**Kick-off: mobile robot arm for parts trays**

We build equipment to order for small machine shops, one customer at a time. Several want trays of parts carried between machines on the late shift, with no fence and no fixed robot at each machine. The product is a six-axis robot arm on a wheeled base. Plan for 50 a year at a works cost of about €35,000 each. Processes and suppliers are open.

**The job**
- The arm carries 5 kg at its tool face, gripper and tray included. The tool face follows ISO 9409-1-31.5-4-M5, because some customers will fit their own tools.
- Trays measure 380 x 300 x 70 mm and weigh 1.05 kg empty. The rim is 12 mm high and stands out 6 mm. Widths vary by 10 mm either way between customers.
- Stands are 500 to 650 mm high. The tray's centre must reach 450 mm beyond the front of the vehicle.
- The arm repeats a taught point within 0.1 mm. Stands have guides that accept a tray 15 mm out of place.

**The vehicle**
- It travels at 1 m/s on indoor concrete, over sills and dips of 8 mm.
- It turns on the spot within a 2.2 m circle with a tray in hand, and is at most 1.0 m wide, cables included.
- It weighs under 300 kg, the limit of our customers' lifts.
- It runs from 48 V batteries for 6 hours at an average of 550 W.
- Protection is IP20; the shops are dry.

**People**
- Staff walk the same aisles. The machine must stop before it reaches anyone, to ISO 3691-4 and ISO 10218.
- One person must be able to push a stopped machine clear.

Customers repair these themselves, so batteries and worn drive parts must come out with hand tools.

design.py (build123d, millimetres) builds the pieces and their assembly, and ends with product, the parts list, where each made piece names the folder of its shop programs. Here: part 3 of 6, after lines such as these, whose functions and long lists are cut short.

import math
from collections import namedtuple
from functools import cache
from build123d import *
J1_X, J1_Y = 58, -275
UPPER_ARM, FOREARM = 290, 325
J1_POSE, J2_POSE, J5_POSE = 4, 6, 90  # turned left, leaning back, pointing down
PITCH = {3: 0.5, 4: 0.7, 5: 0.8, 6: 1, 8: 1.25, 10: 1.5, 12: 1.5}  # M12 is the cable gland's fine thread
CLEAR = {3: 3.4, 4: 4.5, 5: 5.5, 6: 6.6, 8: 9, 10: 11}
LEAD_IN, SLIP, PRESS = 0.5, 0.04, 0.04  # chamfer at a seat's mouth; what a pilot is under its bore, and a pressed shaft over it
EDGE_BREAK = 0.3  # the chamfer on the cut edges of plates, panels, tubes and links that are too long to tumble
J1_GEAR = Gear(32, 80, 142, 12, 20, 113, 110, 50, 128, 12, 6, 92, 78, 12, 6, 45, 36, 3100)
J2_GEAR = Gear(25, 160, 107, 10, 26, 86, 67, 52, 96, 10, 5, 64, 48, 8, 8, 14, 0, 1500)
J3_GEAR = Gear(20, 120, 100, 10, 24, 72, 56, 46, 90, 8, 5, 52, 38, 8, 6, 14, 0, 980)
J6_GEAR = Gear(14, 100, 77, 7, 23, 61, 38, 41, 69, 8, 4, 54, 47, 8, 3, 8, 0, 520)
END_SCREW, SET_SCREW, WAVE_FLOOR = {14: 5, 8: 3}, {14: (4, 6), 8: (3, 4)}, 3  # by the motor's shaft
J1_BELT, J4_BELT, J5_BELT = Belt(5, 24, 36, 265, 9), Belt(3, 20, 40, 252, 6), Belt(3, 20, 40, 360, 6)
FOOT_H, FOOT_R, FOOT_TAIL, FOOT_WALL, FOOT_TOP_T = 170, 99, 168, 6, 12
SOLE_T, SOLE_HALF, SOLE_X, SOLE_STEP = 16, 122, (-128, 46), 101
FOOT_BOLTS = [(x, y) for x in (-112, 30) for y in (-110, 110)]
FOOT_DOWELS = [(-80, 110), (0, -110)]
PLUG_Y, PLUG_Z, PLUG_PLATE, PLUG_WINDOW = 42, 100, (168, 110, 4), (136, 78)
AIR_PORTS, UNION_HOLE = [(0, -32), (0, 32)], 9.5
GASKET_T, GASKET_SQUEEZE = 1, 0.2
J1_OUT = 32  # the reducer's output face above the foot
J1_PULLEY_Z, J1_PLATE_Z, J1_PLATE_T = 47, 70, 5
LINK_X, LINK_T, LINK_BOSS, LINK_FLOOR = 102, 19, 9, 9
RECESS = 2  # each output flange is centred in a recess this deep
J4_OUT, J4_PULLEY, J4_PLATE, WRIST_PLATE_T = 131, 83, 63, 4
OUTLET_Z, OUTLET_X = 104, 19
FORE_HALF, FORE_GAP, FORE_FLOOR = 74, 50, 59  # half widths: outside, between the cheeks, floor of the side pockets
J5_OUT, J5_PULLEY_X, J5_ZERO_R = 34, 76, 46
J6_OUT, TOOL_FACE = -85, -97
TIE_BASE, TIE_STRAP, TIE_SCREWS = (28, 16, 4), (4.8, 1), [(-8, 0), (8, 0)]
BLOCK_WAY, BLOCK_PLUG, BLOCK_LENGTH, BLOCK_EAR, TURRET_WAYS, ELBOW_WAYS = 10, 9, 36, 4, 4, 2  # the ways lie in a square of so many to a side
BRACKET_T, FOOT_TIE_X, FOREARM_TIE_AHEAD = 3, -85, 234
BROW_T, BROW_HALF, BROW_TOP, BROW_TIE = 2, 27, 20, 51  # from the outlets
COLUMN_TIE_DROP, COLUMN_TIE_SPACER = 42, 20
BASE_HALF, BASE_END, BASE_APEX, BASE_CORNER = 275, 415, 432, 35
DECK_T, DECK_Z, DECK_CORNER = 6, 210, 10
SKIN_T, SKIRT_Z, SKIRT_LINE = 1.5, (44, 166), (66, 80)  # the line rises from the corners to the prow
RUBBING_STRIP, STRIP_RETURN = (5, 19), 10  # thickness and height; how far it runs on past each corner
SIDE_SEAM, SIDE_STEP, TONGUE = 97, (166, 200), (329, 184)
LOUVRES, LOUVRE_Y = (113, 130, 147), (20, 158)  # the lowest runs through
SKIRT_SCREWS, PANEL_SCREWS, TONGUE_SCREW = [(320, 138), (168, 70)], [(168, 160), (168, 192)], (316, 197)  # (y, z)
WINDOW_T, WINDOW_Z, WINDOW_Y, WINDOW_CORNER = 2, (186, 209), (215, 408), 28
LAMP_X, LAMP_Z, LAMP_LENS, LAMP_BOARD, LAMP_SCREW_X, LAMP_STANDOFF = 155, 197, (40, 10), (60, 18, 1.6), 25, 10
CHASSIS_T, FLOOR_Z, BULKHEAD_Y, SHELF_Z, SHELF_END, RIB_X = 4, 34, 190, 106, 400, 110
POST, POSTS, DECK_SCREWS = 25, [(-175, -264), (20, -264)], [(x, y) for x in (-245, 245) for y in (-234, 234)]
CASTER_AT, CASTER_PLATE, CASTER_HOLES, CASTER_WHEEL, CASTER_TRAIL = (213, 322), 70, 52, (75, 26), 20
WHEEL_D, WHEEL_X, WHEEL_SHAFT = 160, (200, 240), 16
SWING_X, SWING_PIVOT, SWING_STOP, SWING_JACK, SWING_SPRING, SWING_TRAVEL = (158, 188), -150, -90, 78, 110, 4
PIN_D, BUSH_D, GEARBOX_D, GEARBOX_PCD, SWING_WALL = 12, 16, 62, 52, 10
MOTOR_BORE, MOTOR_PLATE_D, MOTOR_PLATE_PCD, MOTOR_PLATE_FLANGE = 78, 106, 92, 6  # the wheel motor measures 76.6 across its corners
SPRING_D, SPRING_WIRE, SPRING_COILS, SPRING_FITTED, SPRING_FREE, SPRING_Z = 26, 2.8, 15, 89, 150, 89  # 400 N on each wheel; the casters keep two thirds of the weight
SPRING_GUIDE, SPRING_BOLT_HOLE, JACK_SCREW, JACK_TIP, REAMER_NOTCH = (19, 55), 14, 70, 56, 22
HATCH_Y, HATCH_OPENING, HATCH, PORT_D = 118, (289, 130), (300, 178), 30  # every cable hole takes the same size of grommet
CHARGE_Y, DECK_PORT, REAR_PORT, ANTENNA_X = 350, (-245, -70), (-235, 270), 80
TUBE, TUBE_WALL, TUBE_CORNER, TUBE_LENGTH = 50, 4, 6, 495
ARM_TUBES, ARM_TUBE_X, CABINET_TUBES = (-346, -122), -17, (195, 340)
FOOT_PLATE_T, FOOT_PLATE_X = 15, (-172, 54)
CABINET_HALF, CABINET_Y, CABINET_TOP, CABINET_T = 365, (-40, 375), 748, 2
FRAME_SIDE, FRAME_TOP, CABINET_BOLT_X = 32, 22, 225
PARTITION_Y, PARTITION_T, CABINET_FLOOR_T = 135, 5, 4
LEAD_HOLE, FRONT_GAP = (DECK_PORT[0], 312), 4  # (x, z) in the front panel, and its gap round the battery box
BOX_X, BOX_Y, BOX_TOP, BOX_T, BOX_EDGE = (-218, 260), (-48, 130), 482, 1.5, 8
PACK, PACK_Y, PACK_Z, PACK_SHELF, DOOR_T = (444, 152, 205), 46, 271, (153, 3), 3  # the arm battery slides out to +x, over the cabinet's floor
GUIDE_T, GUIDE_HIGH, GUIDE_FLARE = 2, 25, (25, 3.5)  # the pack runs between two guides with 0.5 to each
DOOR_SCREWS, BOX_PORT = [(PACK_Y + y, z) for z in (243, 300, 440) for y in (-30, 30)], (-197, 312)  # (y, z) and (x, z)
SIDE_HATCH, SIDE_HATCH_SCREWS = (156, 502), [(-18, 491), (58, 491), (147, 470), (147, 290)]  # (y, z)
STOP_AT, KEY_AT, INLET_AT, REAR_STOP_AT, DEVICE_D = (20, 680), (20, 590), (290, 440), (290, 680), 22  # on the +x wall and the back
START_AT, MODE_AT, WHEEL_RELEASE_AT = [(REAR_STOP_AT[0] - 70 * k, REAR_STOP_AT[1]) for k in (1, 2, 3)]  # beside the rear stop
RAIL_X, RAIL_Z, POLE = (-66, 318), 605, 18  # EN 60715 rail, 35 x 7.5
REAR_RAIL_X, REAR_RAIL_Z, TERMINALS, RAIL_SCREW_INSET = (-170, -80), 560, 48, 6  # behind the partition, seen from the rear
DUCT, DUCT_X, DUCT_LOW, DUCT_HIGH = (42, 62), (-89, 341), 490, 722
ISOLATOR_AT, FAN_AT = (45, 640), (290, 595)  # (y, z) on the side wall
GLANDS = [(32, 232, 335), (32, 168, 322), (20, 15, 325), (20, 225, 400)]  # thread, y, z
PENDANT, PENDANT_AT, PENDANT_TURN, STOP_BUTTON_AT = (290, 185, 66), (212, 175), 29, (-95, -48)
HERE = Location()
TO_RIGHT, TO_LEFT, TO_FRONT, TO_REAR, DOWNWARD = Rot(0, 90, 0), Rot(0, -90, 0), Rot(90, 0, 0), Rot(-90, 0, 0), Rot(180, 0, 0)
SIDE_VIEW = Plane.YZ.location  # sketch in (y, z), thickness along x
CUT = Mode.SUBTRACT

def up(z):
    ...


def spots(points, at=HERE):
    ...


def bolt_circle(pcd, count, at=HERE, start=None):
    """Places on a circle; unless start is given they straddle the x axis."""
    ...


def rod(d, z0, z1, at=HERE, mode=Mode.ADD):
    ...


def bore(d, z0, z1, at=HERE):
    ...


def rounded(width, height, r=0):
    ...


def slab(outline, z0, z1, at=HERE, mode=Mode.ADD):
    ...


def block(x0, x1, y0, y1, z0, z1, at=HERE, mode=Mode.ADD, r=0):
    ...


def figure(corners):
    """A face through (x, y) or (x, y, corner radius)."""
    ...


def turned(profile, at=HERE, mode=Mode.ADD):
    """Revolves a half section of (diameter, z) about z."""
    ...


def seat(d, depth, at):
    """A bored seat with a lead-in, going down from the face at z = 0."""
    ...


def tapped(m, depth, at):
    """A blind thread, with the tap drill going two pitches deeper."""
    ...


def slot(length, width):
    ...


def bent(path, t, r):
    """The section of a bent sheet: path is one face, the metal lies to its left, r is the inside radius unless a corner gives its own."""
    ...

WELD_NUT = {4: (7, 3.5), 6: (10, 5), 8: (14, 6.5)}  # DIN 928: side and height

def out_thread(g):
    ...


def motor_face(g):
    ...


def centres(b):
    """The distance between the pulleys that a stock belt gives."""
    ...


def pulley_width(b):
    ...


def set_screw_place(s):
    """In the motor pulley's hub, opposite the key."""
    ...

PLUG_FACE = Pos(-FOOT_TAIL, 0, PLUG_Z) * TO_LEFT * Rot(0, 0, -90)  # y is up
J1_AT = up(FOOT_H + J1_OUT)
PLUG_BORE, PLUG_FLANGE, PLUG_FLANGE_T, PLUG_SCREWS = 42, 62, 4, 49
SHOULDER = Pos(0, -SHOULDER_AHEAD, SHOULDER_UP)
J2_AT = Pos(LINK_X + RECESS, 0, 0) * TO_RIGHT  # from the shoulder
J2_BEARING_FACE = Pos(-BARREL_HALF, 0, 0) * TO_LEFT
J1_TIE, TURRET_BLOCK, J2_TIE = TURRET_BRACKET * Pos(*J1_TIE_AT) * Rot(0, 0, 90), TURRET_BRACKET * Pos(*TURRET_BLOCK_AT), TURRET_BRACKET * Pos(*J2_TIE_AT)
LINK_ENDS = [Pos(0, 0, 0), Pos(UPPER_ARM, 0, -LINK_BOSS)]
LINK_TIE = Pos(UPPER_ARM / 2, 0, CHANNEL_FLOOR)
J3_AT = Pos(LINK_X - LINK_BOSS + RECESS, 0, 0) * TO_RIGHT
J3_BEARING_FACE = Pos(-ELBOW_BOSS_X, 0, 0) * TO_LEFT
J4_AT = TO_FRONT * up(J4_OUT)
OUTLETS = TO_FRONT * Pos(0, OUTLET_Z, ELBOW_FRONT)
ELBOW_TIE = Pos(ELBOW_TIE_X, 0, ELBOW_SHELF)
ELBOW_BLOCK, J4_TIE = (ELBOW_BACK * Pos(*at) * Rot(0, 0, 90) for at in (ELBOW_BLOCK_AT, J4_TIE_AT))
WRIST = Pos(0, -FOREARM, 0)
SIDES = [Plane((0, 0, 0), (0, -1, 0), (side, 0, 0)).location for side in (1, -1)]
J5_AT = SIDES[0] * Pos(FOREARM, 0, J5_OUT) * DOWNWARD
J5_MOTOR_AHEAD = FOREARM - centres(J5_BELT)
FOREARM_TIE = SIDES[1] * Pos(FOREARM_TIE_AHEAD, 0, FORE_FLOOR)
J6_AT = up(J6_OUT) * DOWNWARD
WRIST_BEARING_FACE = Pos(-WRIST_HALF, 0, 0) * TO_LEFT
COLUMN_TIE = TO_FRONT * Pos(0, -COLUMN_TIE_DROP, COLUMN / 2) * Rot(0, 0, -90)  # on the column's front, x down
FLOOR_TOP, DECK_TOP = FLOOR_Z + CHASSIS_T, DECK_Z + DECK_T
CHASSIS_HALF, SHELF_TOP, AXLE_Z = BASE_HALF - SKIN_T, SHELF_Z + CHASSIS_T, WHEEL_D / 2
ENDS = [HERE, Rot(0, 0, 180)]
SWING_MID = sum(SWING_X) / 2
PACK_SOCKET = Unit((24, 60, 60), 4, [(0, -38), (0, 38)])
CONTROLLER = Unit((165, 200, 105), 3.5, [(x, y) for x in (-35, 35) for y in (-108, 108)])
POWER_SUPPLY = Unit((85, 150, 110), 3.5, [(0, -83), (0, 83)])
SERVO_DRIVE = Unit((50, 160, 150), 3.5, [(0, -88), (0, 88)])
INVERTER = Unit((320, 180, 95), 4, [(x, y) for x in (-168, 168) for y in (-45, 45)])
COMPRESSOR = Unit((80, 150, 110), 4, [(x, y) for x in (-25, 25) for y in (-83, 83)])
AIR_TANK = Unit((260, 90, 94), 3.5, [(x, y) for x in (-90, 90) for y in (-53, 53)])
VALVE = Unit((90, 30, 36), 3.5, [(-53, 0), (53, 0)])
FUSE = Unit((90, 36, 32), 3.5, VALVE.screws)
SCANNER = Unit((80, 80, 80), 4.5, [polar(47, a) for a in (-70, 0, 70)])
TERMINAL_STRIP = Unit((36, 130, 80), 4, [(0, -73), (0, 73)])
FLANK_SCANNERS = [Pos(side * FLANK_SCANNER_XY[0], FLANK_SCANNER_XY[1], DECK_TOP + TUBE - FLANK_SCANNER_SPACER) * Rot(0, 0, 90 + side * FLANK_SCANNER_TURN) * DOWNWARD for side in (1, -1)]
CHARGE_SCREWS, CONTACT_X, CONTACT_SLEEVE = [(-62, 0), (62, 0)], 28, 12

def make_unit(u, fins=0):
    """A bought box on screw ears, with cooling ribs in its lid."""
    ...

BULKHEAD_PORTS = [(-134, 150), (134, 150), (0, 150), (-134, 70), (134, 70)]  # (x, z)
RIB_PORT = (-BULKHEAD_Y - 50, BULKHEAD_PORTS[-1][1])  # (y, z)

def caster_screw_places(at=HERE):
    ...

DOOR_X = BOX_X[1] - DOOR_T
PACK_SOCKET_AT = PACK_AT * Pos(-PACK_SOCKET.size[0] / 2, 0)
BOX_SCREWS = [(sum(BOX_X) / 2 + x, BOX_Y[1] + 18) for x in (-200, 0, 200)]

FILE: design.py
# ================================================================ shells of the base
def skirt_blank():
    x, (z0, z1), (near, far) = BASE_HALF, SKIRT_Z, SIDE_STEP
    with BuildPart() as skirt:
        slab(bent([(-x, -1), (-x, -BASE_END), (0, -BASE_APEX), (x, -BASE_END), (x, -1)], SKIN_T, BASE_CORNER - SKIN_T), z0, z1)
        slab(figure([(0, SIDE_SEAM - 1.5), (-near, SIDE_SEAM - 1.5), (-far, z1), (0, z1)]), -x, x, SIDE_VIEW, CUT)
        for side in (-1, 1):
            fall = math.degrees(math.atan2(SKIRT_LINE[1] - SKIRT_LINE[0], x - BASE_CORNER))
            apex = Pos(0, -BASE_APEX, SKIRT_LINE[1]) * Rot(0, 0, side * math.degrees(math.atan2(BASE_APEX - BASE_END, x))) * TO_FRONT * Rot(0, 0, -side * fall)
            slab(slot(x - BASE_CORNER - 16, 2.5), -5, 5, apex * Pos(side * (x - BASE_CORNER) / 2, 0), CUT)
        for y, z in SKIRT_SCREWS:
            bore(CLEAR[4], -x, x, SIDE_VIEW * Pos(-y, z))
    return skirt.part


@cache
def make_skirt():
    """Its rims, ends and slots have their edges broken."""
    with BuildPart() as skirt:
        add(skirt_blank())
        bend_lines = skirt.edges().filter_by(Axis.Z).group_by(SortBy.LENGTH)[-1]
        chamfer([edge for edge in skirt.edges() - bend_lines if edge.length > 2 * SKIN_T and not edge.is_closed], EDGE_BREAK)
    return skirt.part


@cache
def make_rubbing_strip():
    """The lip along the foot of each skirt, which wraps round both corners."""
    x, (t, height), end = BASE_HALF, RUBBING_STRIP, BASE_CORNER + STRIP_RETURN - BASE_END
    with BuildPart() as strip:
        slab(bent([(x, end), (x, -BASE_END), (0, -BASE_APEX), (-x, -BASE_END), (-x, end)], t, BASE_CORNER), SKIRT_Z[0], SKIRT_Z[0] + height)
    return strip.part


@cache
def make_side_panel():
    """Drawn in (y, z)."""
    (near, far), (tip, under), top = SIDE_STEP, TONGUE, DECK_Z - 1
    half = [(near - 3, SIDE_SEAM + 1.5), (far + 5, under), (tip, under, 2), (tip, top, 2)]
    with BuildPart() as panel:
        slab(figure(half + [(-p[0], *p[1:]) for p in half[::-1]]), 0, SKIN_T)
        slab(slot(2 * LOUVRE_Y[1], 3), 0, SKIN_T, Pos(0, LOUVRES[0]), CUT)
        for side in (-1, 1):
            slab(slot(LOUVRE_Y[1] - LOUVRE_Y[0], 3), 0, SKIN_T, spots([(side * sum(LOUVRE_Y) / 2, z) for z in LOUVRES[1:]]), CUT)
            bore(CLEAR[4], 0, SKIN_T, spots([(side * y, z) for y, z in [*PANEL_SCREWS, TONGUE_SCREW]]))
    return panel.part


WINDOW_HALF, INSERT_D = CHASSIS_HALF - CHASSIS_T, 6.3
LAMPS = [Pos(side * LAMP_X, WINDOW_T - WINDOW_Y[1], LAMP_Z) * TO_REAR for side in (-1, 1)]


@cache
def make_slot_window():
    """A dark blue band for the lamps, hung on the side panels. Between it and the skirt the slot is open, for the scanner's beam."""
    x, (near, far) = WINDOW_HALF, WINDOW_Y
    with BuildPart() as window:
        slab(bent([(-x, -near), (-x, -far), (x, -far), (x, -near)], WINDOW_T, WINDOW_CORNER), *WINDOW_Z)
        slab(slot(*LAMP_LENS), -WINDOW_T, 0, LAMPS, CUT)
        bore(INSERT_D, -x, x, SIDE_VIEW * Pos(-TONGUE_SCREW[0], TONGUE_SCREW[1]))
    return window.part


@cache
def make_window_insert():
    """Its collar fills the gap to the side panel."""
    with BuildPart() as insert:
        turned([(4, CHASSIS_T), (9, CHASSIS_T), (9, 0), (INSERT_D + PRESS, 0), (INSERT_D + PRESS, -WINDOW_T), (4, -WINDOW_T)])
    return insert.part


@cache
def make_lamp_lens():
    """The window's inner face is z = 0; the board closes the pocket for its LEDs."""
    with BuildPart() as lens:
        slab(slot(LAMP_LENS[0] - 0.5, LAMP_LENS[1] - 0.5), -WINDOW_T - 1, 0)
        slab(rounded(*LAMP_BOARD[:2], 3), 0, LAMP_STANDOFF)
        slab(rounded(LAMP_LENS[0] - 2, LAMP_BOARD[1] - 5, 2), 4, LAMP_STANDOFF, mode=CUT)
        bore(2.3, 1, LAMP_STANDOFF, spots([(-LAMP_SCREW_X, 0), (LAMP_SCREW_X, 0)]))
    return lens.part


def circuit_board(size, holes):
    with BuildPart() as board:
        slab(rounded(*size[:2]), 0, size[2])
        bore(3.2, 0, size[2], spots(holes))
    return board.part


@cache
def make_lamp_board():
    return circuit_board(LAMP_BOARD, [(-LAMP_SCREW_X, 0), (LAMP_SCREW_X, 0)])


@cache
def make_tapping_screw():
    with BuildPart() as screw:
        turned([(0, -9.5), (0.6, -9.5), (2.9, -7.2), (2.9, 0), (5.5, 0), (5.5, 1.4), (3.6, 2.4), (0, 2.4)])
    return screw.part


@cache
def make_nut(across, height, inside):
    with BuildPart() as nut:
        with BuildSketch():
            RegularPolygon(across / 2, 6, major_radius=False)
            Circle(inside / 2, mode=CUT)
        extrude(amount=height)
    return nut.part


# ================================================================ wheel drives: the axle is the z axis and points outward, x runs to the rear
SWING_T = SWING_X[1] - SWING_X[0]
GEARBOX_FACE = SWING_X[1] - SWING_WALL
SPRING_SEATS = [Pos(SWING_SPRING, side * (SPRING_Z - AXLE_Z), SWING_T / 2) * facing for side, facing in ((1, TO_REAR), (-1, TO_FRONT))]
SWING_TAIL, GEARBOX_PILOT = 28, 40


def swing_outline():
    with BuildSketch() as outline:
        Circle(MOTOR_PLATE_D / 2)
        with Locations((SWING_PIVOT / 2, 0)):
            SlotCenterToCenter(-SWING_PIVOT, 36)
        with Locations((SWING_SPRING / 2 + 10, 0)):
            RectangleRounded(SWING_SPRING + 20, SWING_TAIL, 4)
        fillet(outline.vertices().filter_by_position(Axis.X, -55, 55), 20)
    return outline.sketch


@cache
def make_swing_arm():
    """Its inner face is z = 0. It is symmetric about its length, so that one piece serves both sides.
    A screw in its tail bears on the floor pan when it is turned down, and lifts the braked wheel, for when both batteries are flat
    and the button on the cabinet can't free the brakes; a spanner reaches it behind the side panel."""
    with BuildPart() as arm:
        slab(swing_outline(), 0, SWING_T)
        seat(MOTOR_BORE, SWING_T, up(SWING_T))
        tapped(5, 12, bolt_circle(MOTOR_PLATE_PCD, 4, up(SWING_T)))
        bore(BUSH_D, 0, SWING_T, Pos(SWING_PIVOT, 0))
        bore(PIN_D + 2 * SWING_TRAVEL, 0, SWING_T, Pos(SWING_STOP, 0))
        bore(SPRING_BOLT_HOLE, -2 * SWING_T, SWING_T, SPRING_SEATS[0])
        bore(8, -SWING_TAIL, SWING_TAIL, Pos(SWING_JACK, 0, SWING_T / 2) * TO_REAR)
        bore(SPRING_D + 1, 0, 9, SPRING_SEATS)
    return arm.part


@cache
def make_wheel_motor_plate():
    """The motor's face is z = 0. The plate is screwed to the swing arm from the wheel's side, and comes out that way with the motor."""
    d, wall, top, c = MOTOR_BORE - SLIP, SWING_WALL, SWING_WALL + MOTOR_PLATE_FLANGE, LEAD_IN
    with BuildPart() as plate:
        turned([(GEARBOX_PILOT, 0), (d - 2 * c, 0), (d, c), (d, wall), (MOTOR_PLATE_D, wall), (MOTOR_PLATE_D, top), (GEARBOX_D + 2, top), (GEARBOX_D + 2, wall), (GEARBOX_PILOT, wall)])
        bore(CLEAR[5], 0, wall, bolt_circle(GEARBOX_PCD, 4))
        bore(CLEAR[5], wall, top, bolt_circle(MOTOR_PLATE_PCD, 4))
    return plate.part


CHEEK_HALF = SWING_T / 2 + 1.25 + CHASSIS_T
CHEEK_HOLES = spots([(SWING_PIVOT, AXLE_Z), (SWING_STOP, AXLE_Z)])
PIN_GRIP, PIN_GROOVE = 2 * CHEEK_HALF + 0.2, (10, 1.25)


@cache
def make_swing_cheek():
    """Two stand beside each swing arm, in the corner of floor pan and bulkhead; drawn in (y, z)."""
    y0, y1, top = CHASSIS_T - BULKHEAD_Y, SWING_STOP + 16, DECK_Z - 20
    with BuildPart() as cheek:
        slab(figure([(y0, FLOOR_TOP), (y1, FLOOR_TOP), (y1, AXLE_Z + 20, 12), (y0 + 12, top), (y0, top)]), 0, CHASSIS_T)
        bore(PIN_D, 0, CHASSIS_T, CHEEK_HOLES)
    return cheek.part


@cache
def make_swing_pin():
    """Pivot and travel stop; its groove takes a DIN 6799 clip."""
    d, grip, (floor, width) = PIN_D - 0.05, PIN_GRIP, PIN_GROOVE
    with BuildPart() as pin:
        turned([(0, -3), (15, -3), (16, -2.5), (16, 0), (d, 0), (d, grip), (floor, grip), (floor, grip + width), (d, grip + width), (d, grip + 3.3), (d - 1, grip + 3.8), (0, grip + 3.8)])
    return pin.part


@cache
def make_e_clip():
    with BuildPart() as clip:
        rod(20, 0, 1.2)
        bore(10, 0, 1.2)
        block(0, 11, -4.2, 4.2, 0, 1.2, mode=CUT)
    return clip.part


@cache
def make_swing_bush():
    with BuildPart() as bush:
        turned([(PIN_D, 1), (22, 1), (22, 0), (BUSH_D + PRESS, 0), (BUSH_D + PRESS, -12), (PIN_D, -12)])
    return bush.part


@cache
def make_spring_cap():
    """Its spigot keeps the long spring from buckling."""
    d, length = SPRING_GUIDE
    with BuildPart() as cap:
        turned([(CLEAR[8], 4), (SPRING_D + 1, 4), (SPRING_D + 2, 3.5), (SPRING_D + 2, 0), (d, 0), (d, 1.5 - length), (d - 3, -length), (CLEAR[8], -length)])
    return cap.part


@cache
def make_wheel_motor():
    """Planetary gearbox, motor, brake and encoder; the mounting face is z = 0."""
    with BuildPart() as motor:
        rod(GEARBOX_PILOT - SLIP, 0, 4)
        rod(GEARBOX_D, -56, 0)
        slab(rounded(60, 60, 10), -150, -56)
        rod(48, -168, -150)
        bore(WHEEL_SHAFT + 0.1, -40, 4)
        bore(30.1, -20.1, -7.9)
        bore(5, -10, 0, bolt_circle(GEARBOX_PCD, 4))
    return motor.part


def wheel_key(z0, z1, mode=Mode.ADD):
    block(0, WHEEL_SHAFT / 2 + 2, -2.5, 2.5, z0, z1, mode=mode)

@cache
def make_wheel_shaft():
    z0, z1 = (x - GEARBOX_FACE for x in WHEEL_X)
    with BuildPart() as shaft:
        rod(WHEEL_SHAFT, -39.9, z1 - 10.5)
        rod(30, -20, -8)
        rod(22, 5, z0)
        wheel_key(z0 + 3, z1 - 13)
        bore(6, z1 - 26, z1)
    return shaft.part


@cache
def make_wheel_hub():
    width = WHEEL_X[1] - WHEEL_X[0]
    with BuildPart() as hub:
        turned([(WHEEL_SHAFT, 0), (40, 0), (44, 12), (116, 12), (120, 0), (WHEEL_D - 26, 0), (WHEEL_D - 26, width), (120, width), (116, 22), (44, 22), (40, width - 10), (WHEEL_SHAFT, width - 10)])
        wheel_key(0, width, CUT)
    return hub.part


@cache
def make_tyre():
    width = WHEEL_X[1] - WHEEL_X[0]
    with BuildPart() as tyre:
        turned([(WHEEL_D - 26, 0), (WHEEL_D, 0, 4), (WHEEL_D, width, 4), (WHEEL_D - 26, width)])
    return tyre.part


CASTER_AXLE = Pos(0, CASTER_TRAIL, CASTER_WHEEL[0] / 2 - SHELF_Z) * TO_RIGHT


@cache
def make_caster_plate():
    with BuildPart() as plate:
        slab(rounded(CASTER_PLATE, CASTER_PLATE, 6), -4, 0)
        turned([(0, -4), (50, -4), (50, -11), (14, -11), (14, -19.1), (22, -19.1), (22, -22), (0, -22)])
        bore(CLEAR[6], -4, 0, caster_screw_places())
    return plate.part


@cache
def make_caster_fork():
    (_, width), (_, y, z) = CASTER_WHEEL, CASTER_AXLE.position
    with BuildPart() as fork:
        rod(54, -19, -11.05)
        bore(14.1, -19, -11)
        slab(figure([(-20, -15), (20, -15), (y + 12, z - 10, 8), (y - 12, z - 10, 8)]), width / 2 + 0.2, width / 2 + 3.2, [SIDE_VIEW, Pos(-width - 3.4, 0, 0) * SIDE_VIEW])
        rod(10, -width / 2 - 1, width / 2 + 1, CASTER_AXLE)
    return fork.part


@cache
def make_caster_wheel():
    d, width = CASTER_WHEEL
    with BuildPart() as wheel:
        turned([(10.1, -width / 2), (d, -width / 2, 4), (d, width / 2, 4), (10.1, width / 2)])
    return wheel.part


# ================================================================ electrics of the base
@cache
def make_scanner():
    """Its back and sockets look along x; the beam leaves 54 above its feet, in the middle of the open slot."""
    d, _, height = SCANNER.size
    with BuildPart() as scanner:
        turned([(0, 0), (d, 0), (d, 40, 2), (58, 42), (72, height - 8), (72, height, 2), (0, height)])
        block(0, 54, -7, 7, 0, SCANNER.ear, [Rot(0, 0, math.degrees(math.atan2(y, x))) for x, y in SCANNER.screws], r=6)
        bore(CLEAR[4], 0, SCANNER.ear, spots(SCANNER.screws))
    return scanner.part


ANTENNA, ANTENNA_AT = (70, 16, 2), Pos(ANTENNA_X, WINDOW_T - WINDOW_Y[1], LAMP_Z) * TO_REAR


def make_antenna():
    with BuildPart() as antenna:
        slab(rounded(*ANTENNA[:2], 2), 0, ANTENNA[2])
    return antenna.part


CONTACT, CHARGE_BLOCK_T = (36, 60, 3), 8
CONTACT_SCREWS = [(0, -20), (0, 20)]


def make_charge_block():
    """Two sleeves take the leads through the floor pan."""
    with BuildPart() as holder:
        slab(rounded(140, 70, 6), 0, CHARGE_BLOCK_T)
        bore(CLEAR[4], 0, CHARGE_BLOCK_T, spots(CHARGE_SCREWS))
        for x in (-CONTACT_X, CONTACT_X):
            rod(CONTACT_SLEEVE, -CHASSIS_T - 3, 0, Pos(x, 0))
            bore(7, -CHASSIS_T - 3, CHARGE_BLOCK_T, Pos(x, 0))
            bore(CLEAR[3], 0, CHARGE_BLOCK_T, spots(CONTACT_SCREWS, Pos(x, 0)))
            bore(7, 0, 5, spots(CONTACT_SCREWS, Pos(x, 0)))
    return holder.part


@cache
def make_charge_contact():
    with BuildPart() as contact:
        slab(rounded(*CONTACT[:2], 5), 0, CONTACT[2])
        bore(3, 0, CONTACT[2], spots(CONTACT_SCREWS))
    return contact.part


# ================================================================ frame
TUBE_TOP = DECK_TOP + TUBE
FOOT, FOOT_TIE = Pos(J1_X, J1_Y, TUBE_TOP + FOOT_PLATE_T), Pos(FOOT_TIE_X, 0)


@cache
def make_cross_tube(bolts=()):
    with BuildPart() as tube:
        slab(rounded(TUBE, TUBE, TUBE_CORNER), -TUBE_LENGTH / 2, TUBE_LENGTH / 2, TO_RIGHT)
        slab(rounded(TUBE - 2 * TUBE_WALL, TUBE - 2 * TUBE_WALL, TUBE_CORNER - TUBE_WALL), -TUBE_LENGTH / 2, TUBE_LENGTH / 2, TO_RIGHT, CUT)
        chamfer(tube.edges().filter_by(Plane.YZ), EDGE_BREAK)
        for x in bolts:
            bore(CLEAR[8], 0, TUBE, Pos(x, 0))
    return tube.part


def make_cabinet_tube():
    return make_cross_tube((-CABINET_BOLT_X, CABINET_BOLT_X))


def make_foot_plate():
    """J1 is the z axis."""
    with BuildPart() as plate:
        block(*FOOT_PLATE_X, -SOLE_HALF - 2, ARM_TUBES[1] + TUBE / 2 - 12 - J1_Y, 0, FOOT_PLATE_T, r=10)
        rod(2 * FOOT_R, 0, FOOT_PLATE_T)
        bore(10, 0, FOOT_PLATE_T, spots(FOOT_BOLTS))
        bore(6, 0, FOOT_PLATE_T, spots(FOOT_DOWELS))
        tapped(4, 6, spots(TIE_SCREWS, FOOT_TIE * up(FOOT_PLATE_T)))
        bore(18, 0, FOOT_PLATE_T, Pos(POSTS[1][0] - J1_X, POSTS[1][1] - J1_Y))  # for the deck screw under it
    return plate.part


# ================================================================ cabinet; upright plates are drawn in (x, z)
CABINET_FLOOR = TUBE_TOP + CABINET_FLOOR_T
INNER_HALF = CABINET_HALF - CABINET_T
PANEL_FRONT = Pos(0, PARTITION_Y, 0) * TO_FRONT
PANEL_REAR = Pos(0, PARTITION_Y + PARTITION_T, 0) * Rot(0, 0, 180) * TO_FRONT  # seen from behind, so x runs the other way
WALLS = [Pos(side * CABINET_HALF, 0, 0) * Rot(0, 0, 90 * side) * TO_FRONT for side in (-1, 1)]  # z looks out; on the left wall x runs to the front
CONTROLLER_AT, SUPPLY_AT = PANEL_FRONT * Pos(-216, 606), PANEL_FRONT * Pos(-285, 365)
DRIVES_AT = [PANEL_REAR * Pos(275 - 62 * k, 590) for k in range(6)]
TANK_AT, VALVE_AT, FUSE_AT = PANEL_REAR * Pos(-200, 440), PANEL_REAR * Pos(-240, 555), PANEL_REAR * Pos(110, 430)
INVERTER_AT, COMPRESSOR_AT, STRIP_AT = Pos(25, 262, CABINET_FLOOR), Pos(285, 268, CABINET_FLOOR), Pos(-290, 225, CABINET_FLOOR)
BRAKE_BOARD, BRAKE_BOARD_AT, BOARD_STANDOFF = (120, 70, 1.6), PANEL_REAR * Pos(-170, 664), 6
BRAKE_BOARD_HOLES = [(x, y) for x in (-55, 55) for y in (-30, 30)]
PARTITION_PORTS = [BOX_PORT, (-335, 473), (-335, 560), (-20, 712), (80, 712), (280, 690)]
RAIL, REAR_RAIL = PANEL_FRONT * Pos(0, RAIL_Z), PANEL_REAR * Pos(0, REAR_RAIL_Z)
BACK_SCREWS = [(x, z) for x in (-348, 0, 348) for z in (TUBE_TOP + 12, CABINET_TOP - 12)]
FRONT_SCREWS = BACK_SCREWS[:2] + BACK_SCREWS[3:]  # in front, the battery box takes the place of the third
EARTH, BACK_EARTH, LUG_T = PANEL_REAR * Pos(215, 385), (215, 470), 1.5
FAN_SCREWS = [(u, v) for u in (-52.5, 52.5) for v in (-52.5, 52.5)]
ISOLATOR_SCREWS = [(u, v) for u in (-24, 24) for v in (-24, 24)]
ISOLATOR = WALLS[0] * Pos(-ISOLATOR_AT[0], ISOLATOR_AT[1])
FANS = [wall * Pos(side * FAN_AT[0], FAN_AT[1]) for wall, side in zip(WALLS, (-1, 1))]
WALL_STOP, BRAKE_KEY, INLET = spots([STOP_AT, KEY_AT, INLET_AT], WALLS[1])


def rail_screws(ends):
    return [(ends[0] + RAIL_SCREW_INSET, 0), (ends[1] - RAIL_SCREW_INSET, 0)]


def gland_places(m):
    return [WALLS[0] * Pos(-y, z) for thread, y, z in GLANDS if thread == m]


def cabinet_hood_blank():
    x, t = CABINET_HALF, CABINET_T
    with BuildPart() as hood:
        slab(bent([(x, TUBE_TOP), (x, CABINET_TOP), (-x, CABINET_TOP), (-x, TUBE_TOP)], t, t), t - CABINET_Y[1], -CABINET_Y[0] - t, TO_FRONT)
        bore(22.5, -t, 0, ISOLATOR)
        bore(CLEAR[4], -t, 0, spots(ISOLATOR_SCREWS, ISOLATOR) + [p for fan in FANS for p in spots(FAN_SCREWS, fan)])
        bore(114, -t, 0, FANS)
        for m in (20, 32):
            bore(m + 0.5, -t, 0, gland_places(m))
        bore(DEVICE_D + 0.5, -t, 0, [WALL_STOP, BRAKE_KEY, INLET])
        block(PACK_Y - PACK[1] / 2 - 3, PACK_Y + PACK[1] / 2 + 3, 0, PACK_Z + PACK[2] + 4, -t, 0, WALLS[1], CUT, r=2)
        bore(CLEAR[4], -t, 0, spots(SIDE_HATCH_SCREWS, WALLS[1]))
    return hood.part


def make_cabinet_hood():
    """The lower edges overhang the base, and are broken."""
    with BuildPart() as hood:
        add(cabinet_hood_blank())
        chamfer(hood.edges().filter_by(Axis.Y).group_by(Axis.Z)[0], EDGE_BREAK)
    return hood.part


def make_side_hatch():
    """Covers the opening through which the arm battery slides out."""
    with BuildPart() as hatch:
        block(CABINET_Y[0] + CABINET_T, SIDE_HATCH[0], TUBE_TOP, SIDE_HATCH[1], 0, CABINET_T, r=4)
        bore(CLEAR[4], 0, CABINET_T, spots(SIDE_HATCH_SCREWS))
    return hatch.part


def cabinet_outline():
    return figure([(-CABINET_HALF, TUBE_TOP), (CABINET_HALF, TUBE_TOP), (CABINET_HALF, CABINET_TOP, 2 * CABINET_T), (-CABINET_HALF, CABINET_TOP, 2 * CABINET_T)])


def front_frame_blank():
    with BuildPart() as frame:
        slab(cabinet_outline(), 0, CABINET_T)
        block(FRAME_SIDE - CABINET_HALF, CABINET_HALF - FRAME_SIDE, 0, CABINET_TOP - FRAME_TOP, 0, CABINET_T, mode=CUT, r=4)
        bore(CLEAR[4], 0, CABINET_T, spots(FRONT_SCREWS))
    return frame.part


def make_front_frame():
    """Hands reach in past it, so its edges are broken on both faces."""
    with BuildPart() as frame:
        add(front_frame_blank())
        chamfer([edge for edge in frame.edges().filter_by(Plane.XY) if not edge.is_closed], EDGE_BREAK)
    return frame.part


def make_front_panel():
    """Keeps hands off the switchgear. The battery box's door passes it, and the leads slip into their hole one by one through its neck."""
    (x0, x1), (x, z), gap = BOX_X, LEAD_HOLE, FRONT_GAP
    with BuildPart() as panel:
        slab(cabinet_outline(), 0, SKIN_T)
        block(x0 - gap, x1 + gap, 0, BOX_TOP + gap, 0, SKIN_T, mode=CUT, r=2)
        block(x, x0, z - 4, z + 4, 0, SKIN_T, mode=CUT)
        bore(PORT_D, 0, SKIN_T, Pos(x, z))
        bore(CLEAR[4], 0, SKIN_T, spots(FRONT_SCREWS))
        slab(slot(130, 6), 0, SKIN_T, spots([(u, 620 + 18 * k) for u in (-160, 0, 160) for k in range(6)]), CUT)
        slab(slot(50, 6), 0, SKIN_T, spots([(u, 350 + 18 * k) for u in (-290, 300) for k in range(6)]), CUT)
    return panel.part


def make_rear_frame():
    with BuildPart() as frame:
        slab(cabinet_outline(), 0, CABINET_T)
        block(FRAME_SIDE - CABINET_HALF, CABINET_HALF - FRAME_SIDE, TUBE_TOP + FRAME_TOP, CABINET_TOP - FRAME_TOP, 0, CABINET_T, mode=CUT, r=4)
        bore(CLEAR[4], 0, CABINET_T, spots(BACK_SCREWS))
    return frame.part


def make_back_panel():
    """The service panel, with the air outlets."""
    with BuildPart() as panel:
        slab(cabinet_outline(), 0, SKIN_T)
        bore(CLEAR[4], 0, SKIN_T, spots([*BACK_SCREWS, BACK_EARTH]))
        bore(DEVICE_D + 0.5, 0, SKIN_T, spots([REAR_STOP_AT, START_AT, MODE_AT, WHEEL_RELEASE_AT]))
        slab(slot(130, 6), 0, SKIN_T, spots([(x, 330 + 18 * k) for x in (-160, 0, 160) for k in range(6)]), CUT)
    return panel.part


def flat_spots(at, points):
    """Where a unit's screws fall on the cabinet's floor (x, y) or on the partition (x, z)."""
    places = [p.position for p in spots(points, at)]
    return [Pos(p.X, p.Y if abs(p.Z - CABINET_FLOOR) < 1 else p.Z) for p in places]


def cabinet_bolt_points():
    return [(side * CABINET_BOLT_X, y) for side in (-1, 1) for y in CABINET_TUBES]


def make_cabinet_floor():
    with BuildPart() as floor:
        block(-INNER_HALF, INNER_HALF, CABINET_Y[0] + CABINET_T, CABINET_Y[1] - CABINET_T, 0, CABINET_FLOOR_T)
        block(BOX_X[0] - 4, BOX_X[1] + 4, BOX_Y[0] - 9, BOX_Y[1] + 3, 0, CABINET_FLOOR_T, mode=CUT, r=3)
        bore(CLEAR[8], 0, CABINET_FLOOR_T, spots(cabinet_bolt_points()))
        bore(4, 0, CABINET_FLOOR_T, flat_spots(INVERTER_AT, INVERTER.screws) + flat_spots(COMPRESSOR_AT, COMPRESSOR.screws) + flat_spots(STRIP_AT, TERMINAL_STRIP.screws))
        bore(4, 0, CABINET_FLOOR_T, [Pos(p.position.X, p.position.Y) for at in FLANK_SCANNERS for p in spots(SCANNER.screws, at)])
        bore(PORT_D, 0, CABINET_FLOOR_T, Pos(*REAR_PORT))
    return floor.part


def make_partition():
    """The mounting plate: switchgear in front, drives behind."""
    units = [(CONTROLLER_AT, CONTROLLER), (SUPPLY_AT, POWER_SUPPLY), (TANK_AT, AIR_TANK), (VALVE_AT, VALVE), (FUSE_AT, FUSE), *[(at, SERVO_DRIVE) for at in DRIVES_AT]]
    top = CABINET_TOP - CABINET_T
    with BuildPart() as partition:
        slab(figure([(-INNER_HALF, CABINET_FLOOR), (INNER_HALF, CABINET_FLOOR), (INNER_HALF, top, 4), (-INNER_HALF, top, 4)]), -PARTITION_T, 0)
        bore(4, -PARTITION_T, 0, [p for at, u in units for p in flat_spots(at, u.screws)] + flat_spots(EARTH, [(0, 0)]))
        bore(4, -PARTITION_T, 0, flat_spots(RAIL, rail_screws(RAIL_X)) + flat_spots(REAR_RAIL, rail_screws(REAR_RAIL_X)))
        bore(3, -PARTITION_T, 0, flat_spots(BRAKE_BOARD_AT, BRAKE_BOARD_HOLES))
        bore(PORT_D, -PARTITION_T, 0, spots(PARTITION_PORTS))
    return partition.part


def make_brake_board():
    return circuit_board(BRAKE_BOARD, BRAKE_BOARD_HOLES)


BOX_SEAM = BOX_TOP - 30  # where hood and back are welded
BOX_PORT_AT = Pos(BOX_PORT[0], BOX_Y[1], BOX_PORT[1]) * TO_REAR
DOOR = Pos(DOOR_X, 0, 0) * SIDE_VIEW


def make_box_hood():
    (y0, y1), t = BOX_Y, BOX_T
    with BuildPart() as hood:
        slab(bent([(y1, BOX_SEAM), (y1, BOX_TOP), (y0, BOX_TOP), (y0, DECK_TOP)], t, BOX_EDGE - t), BOX_X[0] + t, DOOR_X, SIDE_VIEW)
    return hood.part


def make_box_back():
    y, t = BOX_Y[1], BOX_T
    with BuildPart() as back:
        slab(bent([(y + 30, DECK_TOP + t), (y, DECK_TOP + t), (y, BOX_SEAM)], t, t), BOX_X[0] + t, DOOR_X, SIDE_VIEW)
        bore(PORT_D, -t, 0, BOX_PORT_AT)
        bore(CLEAR[4], DECK_TOP, DECK_TOP + t, spots(BOX_SCREWS))
    return back.part


def box_end_outline():
    y0, y1 = BOX_Y
    return figure([(y0, DECK_TOP + 1), (y1, DECK_TOP + 1), (y1, BOX_TOP, BOX_EDGE), (y0, BOX_TOP, BOX_EDGE)])


def box_end_blank():
    with BuildPart() as end:
        slab(box_end_outline(), 0, BOX_T)
    return end.part


def make_box_end():
    """The edge round its outer face is broken."""
    with BuildPart() as end:
        add(box_end_blank())
        chamfer(end.edges().group_by(Axis.Z)[0], EDGE_BREAK)
    return end.part


def make_box_door():
    """The +x end of the box. It is screwed to shelf and battery, and comes out to the front."""
    with BuildPart() as door:
        slab(box_end_outline(), 0, DOOR_T)
        bore(CLEAR[4], 0, DOOR_T, spots(DOOR_SCREWS))
    return door.part


def make_battery_shelf():
    """A channel on the deck, with a flange for the door."""
    (width, t), x0 = PACK_SHELF, BOX_X[0] + BOX_T + 1
    y0, y1 = PACK_Y - width / 2, PACK_Y + width / 2
    with BuildPart() as shelf:
        slab(bent([(y1, DECK_TOP), (y1, PACK_Z), (y0, PACK_Z), (y0, DECK_TOP)], t, t), x0, DOOR_X - 3 * t, SIDE_VIEW)
        slab(bent([(DOOR_X, DECK_TOP + 12), (DOOR_X, PACK_Z), (DOOR_X - 4 * t, PACK_Z)], t, t), 3 * t - y1, -y0 - 3 * t, TO_FRONT)
        bore(4, -t, 0, spots(PACK_SOCKET.screws, PACK_SOCKET_AT) + spots(DOOR_SCREWS[:2], DOOR))
        bore(20, -t, 0, PACK_SOCKET_AT)
    return shelf.part


@cache
def make_battery_guide():
    """Welded to a flank of the shelf, with its mouth flared toward the door. Its inner face is y = 0."""
    (length, flare), mouth = GUIDE_FLARE, DOOR_X - 1
    with BuildPart() as guide:
        slab(bent([(BOX_X[0] + BOX_T + 1, 0), (mouth - length, 0), (mouth, flare)], GUIDE_T, GUIDE_T), -GUIDE_HIGH, GUIDE_HIGH)
    return guide.part


GUIDE_PINS = [Pos(0, y, PACK_SOCKET.size[2] / 2) * TO_RIGHT for y in (-20, 20)]
PACK_THREADS = [Pos(PACK[0], y - PACK_Y, z - PACK_Z) * TO_RIGHT for y, z in DOOR_SCREWS[2:]]


def make_arm_battery():
    """Its contacts lie sunk in one end and meet the socket as it slides home."""
    length, width, height = PACK
    with BuildPart() as pack:
        block(0, length, -width / 2, width / 2, 0, height, r=3)
        seat(8.2, 20, [pin * DOWNWARD for pin in GUIDE_PINS])
        block(0, 12, -12.2, 12.2, 14.8, 45.2, mode=CUT)
        slab(slot(110, 30), length - 22, length, up(height / 2) * SIDE_VIEW, CUT)
        bore(4, -10, 0, PACK_THREADS)
    return pack.part


def make_battery_socket():
    """Its insert floats 1.5 mm in the housing, and the tapered pins draw it into line before the contacts meet."""
    face = Pos(PACK_SOCKET.size[0] / 2, 0)
    with BuildPart() as socket:
        add(make_unit(PACK_SOCKET))
        turned([(0, 0), (8, 0), (8, 13), (3, 19), (0, 19)], [face * pin for pin in GUIDE_PINS])
        block(0, 11, -12, 12, 15, 45, face)
    return socket.part


# ================================================================ switchgear: the partition's face is z = 0, the rail runs along x
def rail_section(play=0):
    return figure([(-13.5 - play, 0), (13.5 + play, 0), (13.5 + play, 6.5 - play), (17.5 + play, 6.5 - play), (17.5 + play, 7.5), (12.5, 7.5), (12.5, 1), (-12.5, 1), (-12.5, 7.5),
                   (-17.5 - play, 7.5), (-17.5 - play, 6.5 - play), (-13.5 - play, 6.5 - play)])


def make_rail(ends):
    with BuildPart() as rail:
        slab(rail_section(), *ends, SIDE_VIEW)
        bore(CLEAR[4], 0, 1, spots(rail_screws(ends)))
    return rail.part


@cache
def make_rail_device(width, height, shoulder, depth, poles):
    """DIN 43880 outline with a 45 mm nose, hooked over the rail, with a screw terminal above and below each pole."""
    half = [(14.5, 3), (height / 2, 3), (height / 2, shoulder), (22.5, shoulder), (22.5, depth)]
    with BuildPart() as device:
        slab(figure([(17.6, 7.5), (17.6, 6.4), (14.5, 6.4)] + half + [(-y, z) for y, z in half[::-1]] + [(-14.5, 6.4), (-17.6, 6.4), (-17.6, 7.5)]), 0.1, width - 0.1, SIDE_VIEW)
        terminals = [((k + 0.5) * width / poles, side * (height / 4 + 11)) for k in range(poles) for side in (-1, 1)]
        bore(min(7, width / poles - 2), shoulder - 8, shoulder, spots(terminals))
    return device.part


@cache
def make_toggle(width):
    with BuildPart() as toggle:
        block(1, width - 1, -15, -9, 77, 87, r=1)
    return toggle.part


@cache
def make_duct(length):
    """Slotted wiring duct along x, with its lid on."""
    width, depth = DUCT
    with BuildPart() as duct:
        block(0, length, -width / 2, width / 2, 0, depth)
        block(0, length, 2 - width / 2, width / 2 - 2, 2, depth - 2, mode=CUT)
        block(-3.5, 3.5, -width, width, 12, depth - 8, spots([(15 * k, 0) for k in range(1, int(length / 15))]), CUT)
    return duct.part


@cache
def make_controller_plug():
    with BuildPart() as plug:
        block(-6, 6, -16, 16, 0, 22, r=3)
    return plug.part


def make_isolator_body():
    with BuildPart() as body:
        block(-30, 30, -32, 32, -52, -CABINET_T, r=4)
        rod(22, -CABINET_T, 0)
        bore(4, -14, 0, spots(ISOLATOR_SCREWS))
    return body.part


def make_isolator_plate():
    with BuildPart() as plate:
        slab(rounded(84, 84, 22), 0, 18)
        fillet(plate.faces().sort_by(Axis.Z)[-1].edges(), 4)
        bore(CLEAR[4], 0, 18, spots(ISOLATOR_SCREWS))
        bore(8, 4, 18, spots(ISOLATOR_SCREWS))
    return plate.part


def make_isolator_knob():
    with BuildPart() as knob:
        rod(54, 18, 26)
        slab(slot(70, 16), 26, 44, Rot(0, 0, 90))
    return knob.part


DEVICE_DEEP = 40


@cache
def make_panel_device(head_d, head_h):
    """A button, key switch or socket for a 22 mm hole (IEC 60947-5-1); its thread and terminals point down from z = 0."""
    with BuildPart() as device:
        turned([(0, -DEVICE_DEEP), (DEVICE_D - 3, -DEVICE_DEEP), (DEVICE_D - 3, -14), (DEVICE_D, -12), (DEVICE_D, 0), (30, 0), (30, 6), (20, 8), (20, head_h - 10),
                (head_d, head_h - 10), (head_d, head_h, 4), (0, head_h)])
    return device.part


@cache
def make_fan():
    with BuildPart() as fan:
        slab(rounded(120, 120, 6), -CABINET_T - 25, -CABINET_T)
        bore(114, -CABINET_T - 25, -CABINET_T)
        rod(44, -CABINET_T - 25, -CABINET_T - 2)
        block(20, 58, -11, 11, -0.6, 0.6, [Rot(0, 0, k * 360 / 7) * up(-CABINET_T - 13) * Rot(35, 0, 0) for k in range(7)])
        bore(4, -CABINET_T - 25, 0, spots(FAN_SCREWS))
    return fan.part


@cache
def make_fan_grille():
    with BuildPart() as grille:
        slab(rounded(124, 124, 8), 0, 5)
        slab(slot(92, 6), 0, 5, spots([(0, 10 * k) for k in range(-4, 5)]), CUT)
        bore(CLEAR[4], 0, 5, spots(FAN_SCREWS))
    return grille.part


# ================================================================ teach pendant, lying on its back
PENDANT_RIM, PENDANT_SCREEN, PENDANT_SCREEN_AT = 56, (175, 108), Pos(18, 14)


def make_pendant_case():
    with BuildPart() as case:
        slab(rounded(*PENDANT[:2], 34), 0, PENDANT_RIM)
        fillet(case.faces().sort_by(Axis.Z)[0].edges(), 18)
    return case.part


def make_pendant_face():
    with BuildPart() as face:
        slab(rounded(*PENDANT[:2], 34), PENDANT_RIM, PENDANT[2])
        fillet(face.faces().sort_by(Axis.Z)[-1].edges(), 8)
        slab(rounded(*PENDANT_SCREEN, 4), PENDANT[2] - 5, PENDANT[2], PENDANT_SCREEN_AT, CUT)
        slab(rounded(15, 11, 3), PENDANT[2], PENDANT[2] + 1, spots([(-20 + 22 * k, -62) for k in range(6)]))
    return face.part


def make_pendant_screen():
    with BuildPart() as screen:
        slab(rounded(*PENDANT_SCREEN, 4), PENDANT[2] - 5, PENDANT[2] - 3, PENDANT_SCREEN_AT)
    return screen.part


def make_stop_button():
    with BuildPart() as button:
        turned([(0, 0), (22, 0), (22, 8), (34, 8), (34, 18, 5), (0, 18)])
    return button.part


# ================================================================ where things stand
TURRET = FOOT * up(FOOT_H) * Rot(0, 0, J1_POSE)
UPPER = TURRET * SHOULDER * Rot(-J2_POSE, 0, 0)
ELBOW = UPPER * up(UPPER_ARM) * Rot(J2_POSE, 0, 0)
HAND = ELBOW * WRIST
TOOL = HAND * Rot(0, 0, -J1_POSE)
LINKS = [UPPER * Plane((side * LINK_X, 0, 0), (0, 0, 1), (side, 0, 0)).location for side in (1, -1)]

# Output faces of the six reducers.
J1, J2, J3, J4, J5, J6 = FOOT * J1_AT, TURRET * SHOULDER * J2_AT, ELBOW * J3_AT, ELBOW * J4_AT, ELBOW * J5_AT, HAND * J6_AT
J2_OUTPUT, J3_OUTPUT = LINKS[0] * up(RECESS), LINKS[0] * LINK_ENDS[1] * up(RECESS)
J1_OUTPUT, J6_OUTPUT = TURRET * up(J1_OUT), TOOL * J6_AT
J2_FAR, J3_FAR, J5_FAR = TURRET * SHOULDER * J2_BEARING_FACE, ELBOW * J3_BEARING_FACE, HAND * WRIST_BEARING_FACE

# Belt drives: the driven pulley is the origin, the motor lies along x, and its shaft points up.
J1_DRIVE = TURRET * Rot(0, 0, 90) * up(J1_PULLEY_Z + pulley_width(J1_BELT)) * DOWNWARD
J4_DRIVE = ELBOW * TO_FRONT * Rot(0, 0, 90) * up(J4_PULLEY - pulley_width(J4_BELT))
J5_DRIVE = ELBOW * SIDES[0] * Pos(FOREARM, 0, J5_PULLEY_X) * Rot(0, 0, 180)
J1_MOTOR = TURRET * Rot(0, 0, 90) * Pos(centres(J1_BELT), 0, J1_PLATE_Z + J1_PLATE_T) * DOWNWARD
J4_MOTOR = ELBOW * TO_FRONT * Rot(0, 0, 90) * Pos(centres(J4_BELT), 0, J4_PLATE - WRIST_PLATE_T)
J5_MOTOR = ELBOW * SIDES[0] * Pos(J5_MOTOR_AHEAD, 0, FORE_FLOOR) * Rot(0, 0, 180)
J2_MOTOR, J3_MOTOR, J6_MOTOR = J2 * up(motor_face(J2_GEAR)), J3 * up(motor_face(J3_GEAR)), J6 * up(motor_face(J6_GEAR))
J1_FRAME, J2_FRAME, J3_FRAME, J4_FRAME = (at * Rot(0, 0, 90) for at in (J1_MOTOR, J2_MOTOR, J3_MOTOR, J4_MOTOR))  # turned so that the sockets face their leads
J5_FRAME, J6_FRAME = J5_MOTOR, J6_MOTOR * Rot(0, 0, 180)
J1_PINION, J4_PINION, J5_PINION = (at * Pos(centres(b), 0) for at, b in ((J1_DRIVE, J1_BELT), (J4_DRIVE, J4_BELT), (J5_DRIVE, J5_BELT)))
TIES = [FOOT * FOOT_TIE, TURRET * J1_TIE, TURRET * J2_TIE, LINKS[1] * LINK_TIE, ELBOW * ELBOW_TIE, ELBOW * J4_TIE, ELBOW * FOREARM_TIE]
BLOCKS = [(TURRET * TURRET_BLOCK, TURRET_WAYS), (ELBOW * ELBOW_BLOCK, ELBOW_WAYS)]
SLEEVE_TIE = TOOL * up(TOOL_FACE) * COLUMN_TIE * up(COLUMN_TIE_SPACER)
J1_HUB = (J1_PULLEY_Z - J1_OUT, J1_PULLEY_Z + pulley_width(J1_BELT) - J1_OUT)
J4_HUB = (J4_PULLEY - pulley_width(J4_BELT) - J4_OUT, J4_PULLEY - J4_OUT)
J5_HUB = (J5_OUT - J5_PULLEY_X - pulley_width(J5_BELT), J5_OUT - J5_PULLEY_X)
J1_SHAFT, J4_SHAFT, J5_SHAFT = (-J1_GEAR.length, J1_HUB[1], J1_HUB), (J4_HUB[0], -0.5, J4_HUB), (J5_HUB[0], -0.5, J5_HUB)

PLUG_PLATE_AT = FOOT * PLUG_FACE * up(GASKET_T - GASKET_SQUEEZE)
FOOT_UNIONS, ELBOW_UNIONS = spots(AIR_PORTS, PLUG_PLATE_AT * up(PLUG_PLATE[2])), spots([(-OUTLET_X, 0), (OUTLET_X, 0)], ELBOW * OUTLETS * up(BROW_T))
SOCKETS = spots([(-PLUG_Y, 0), (PLUG_Y, 0)], PLUG_PLATE_AT * up(PLUG_PLATE[2]))
HANDS = [TOOL, TOOL * Rot(0, 0, 180)]
SWINGS = [Plane((side * SWING_X[0], 0, AXLE_Z), (0, 1, 0), (side, 0, 0)).location for side in (1, -1)]
AXLES = [at * up(SWING_T - SWING_WALL) for at in SWINGS]
WHEELS = [at * up(WHEEL_X[0] - SWING_X[0]) for at in SWINGS]
SWING_PINS = [at * Pos(x, 0, SWING_T / 2 - CHEEK_HALF) for at in SWINGS for x in (SWING_PIVOT, SWING_STOP)]
SPRINGS = [Pos(side * SWING_MID, SWING_SPRING, SPRING_Z) for side in (1, -1)]
CASTERS = [Pos(sx * CASTER_AT[0], sy * CASTER_AT[1], SHELF_Z) for sy in (-1, 1) for sx in (1, -1)]
FLANKS = [end * Pos(BASE_HALF - SKIN_T, 0, 0) * SIDE_VIEW for end in ENDS]
RIBS = [end * Pos(side * RIB_X, 0, 0) * SIDE_VIEW for end in ENDS for side in (-1, 1)]
CHASSIS_PORTS = [p for end in ENDS for p in spots(BULKHEAD_PORTS, end * TO_FRONT * up(BULKHEAD_Y))] + [at * Pos(*RIB_PORT, CHASSIS_T / 2) for at in RIBS[2:]]
ALL_LAMPS = [end * lamp for end in ENDS for lamp in LAMPS]
PENDANT_PLACE = Pos(*PENDANT_AT, CABINET_TOP) * Rot(0, 0, PENDANT_TURN)
FAN_BACKS = [at * up(-CABINET_T - 25) * DOWNWARD for at in FANS]
BACK = Pos(0, CABINET_Y[1], 0) * Rot(0, 0, 180) * TO_FRONT
CABINET_FRONT = Pos(0, CABINET_Y[0], 0) * TO_FRONT
BACK_LUG = BACK * Pos(*BACK_EARTH) * DOWNWARD
REAR_STOP, START, MODE, WHEEL_RELEASE = spots([REAR_STOP_AT, START_AT, MODE_AT, WHEEL_RELEASE_AT], BACK * up(SKIN_T))
JACKS = [Pos(side * SWING_MID, SWING_JACK, 0) for side in (1, -1)]


def unit_screws(u, at):
    return spots(u.screws, at * up(u.ear))


def motor_screws(s, at):
    return bolt_circle(s.pcd, s.n, at * up(-s.flange_t) * DOWNWARD)


def case_screws(g, at):
    return bolt_circle(g.case_pcd, g.case_n, at * up(-g.nose))


def output_screws(g, at, wall):
    return bolt_circle(g.out_pcd, g.out_n, at * up(wall))


def flank_screws(points, flank):
    return spots([(side * y, z) for y, z in points for side in (-1, 1)], flank * up(SKIN_T))

# ================================================================ words for the product
def point(at, x=0, y=0, z=0):
    return [round(v, 3) for v in (at * Pos(x, y, z)).position]


def way(at, sign=1):
    return [round(sign * v, 6) for v in Plane(at).z_dir]


def copies(name, count):
    return [f"{name}-{k + 1}" for k in range(count)]


def made(folder, material, finish, **more):
    return {"folder": folder, "material": material, "finish": finish, **more}


def bought(name, finish, grams, material="steel", **more):
    return {"bought": name, "finish": finish, "material": material, "grams": round(grams, 1), **more}


def threads(m, places, depth, male=False, pitch=None):
    return [{"male": male, "d": m, "pitch": pitch or PITCH[m], "from": point(at), "to": point(at, z=-depth)} for at in places]


def servo_part(s, axis, share, finish, **more):
    name = f"{axis} AC servo motor {s.watts} W 200 V, {s.torque} N m, {s.side} mm frame, with 24 V power-off brake {s.holds} N m, 17-bit absolute encoder and keyed plugs"
    return bought(name, finish, share * s.grams, **more)


def rotor_part(s, axis):
    return servo_part(s, axis, 0.17, "steel", threads=threads(END_SCREW[s.shaft_d], [up(s.shaft)], 10))


def motor_pulley(b, s, grams):
    m, length = SET_SCREW[s.shaft_d]
    return bought(f"timing pulley HTD {b.pitch}M, {b.teeth_in} teeth, two flanges, hub with keyed bore {s.shaft_d} H7", "aluminium", grams, "aluminium", threads=threads(m, [set_screw_place(s)], length))


def reducer_part(g, axis, share, **more):
    name = f"{axis} strain wave reducer size {g.size}, ratio {g.ratio}, with crossed roller output bearing" + ", hollow shaft" * bool(g.hollow)
    return bought(name, "steel", share * g.grams, **more)


def output_threads(g):
    return threads(g.out_m, bolt_circle(g.out_pcd, g.out_n), out_thread(g))


def weld_nut(m):
    side, height = WELD_NUT[m]
    return bought(f"square weld nut DIN 928 M{m}", "steel", 0.006 * side * side * height, threads=threads(m, [up(height)], height))


def coupling(male):
    """The thread by which an elbow plug's ring holds it on its socket."""
    return threads(PLUG_BORE - 1, [up(18)], 10, male, 1.5)


def tie_mount(grams):
    return bought("screw-on tie mount 28 x 16 with heat-stable cable tie 4.8 and foam wrap", "black plastic", grams, "PA6")


def tie_screws(first, last=None):
    """Of the ties with these numbers, counted from the foot outward."""
    return copies("Tie screw", 2 * (last or first))[2 * first - 2:]


def put(names, origin=(0, 0, 1), travel=60, sign=1):
    """A step of the order: origin is the way that the copies come from, or a place whose z axis is that way."""
    return {"put": names, "from": way(origin, sign) if isinstance(origin, Location) else list(origin), "travel": travel}


def group(name, *steps):
    return {"group": name, "steps": list(steps)}


def hinge(name, on, moves, at, sign=1, **more):
    return {"name": name, "type": "hinge", "on": on, "moves": moves, "at": point(at), "axis": way(at, sign), **more}


GREY, GREEN, WHITE, DARK_BLUE, BLUE, FRAME_GREY, BLACK = "#b4b5bd paint", "#2e7d1f paint", "#e4e4e8 paint", "#34349a paint", "#1030d8 paint", "#969c9e paint", "black paint"
CAST, ALLOY, STEEL, SHEET, FREE_STEEL = "aluminium A356", "aluminium 6061-T6", "mild steel S235", "steel DC01", "free-cutting steel 11SMnPb30"

FRONT, REAR, LEFT, RIGHT, BELOW = (0, -1, 0), (0, 1, 0), (-1, 0, 0), (1, 0, 0), (0, 0, -1)
DIRECT, BELTED, SIDE_NAMES = ("J2", "J3", "J6"), ("J1", "J4", "J5"), ("left", "right")  # the robot's own left is +x
SWING_ANGLE = round(math.degrees(SWING_TRAVEL / (SWING_STOP - SWING_PIVOT)), 2)


def reducer_parts(j):
    return [f"{j} {part}-1" for part in ("circular spline", "output bearing", "flexspline", "wave generator")]


def motor_parts(j):
    return [f"{j} {part}-1" for part in ("stator", "rotor", "brake", "encoder")]


# ================================================================ cables
BEND = 4  # radius, in diameters
RUBBER, RED, PALE, AIR = "black rubber", "red plastic", "white plastic", "#20242c plastic"
TWIN, NEUTRAL, EARTH_WIRE = "grey plastic", "blue plastic", "#9cc020 plastic"  # two cores in a sheath; single cores
SAFE = "#c8a818 plastic"  # the safety circuit


def on(body, at, *points):
    return [(body, (at * Pos(*p)).position) for p in points]


def fixed(*points):
    return on("base", HERE, *points)
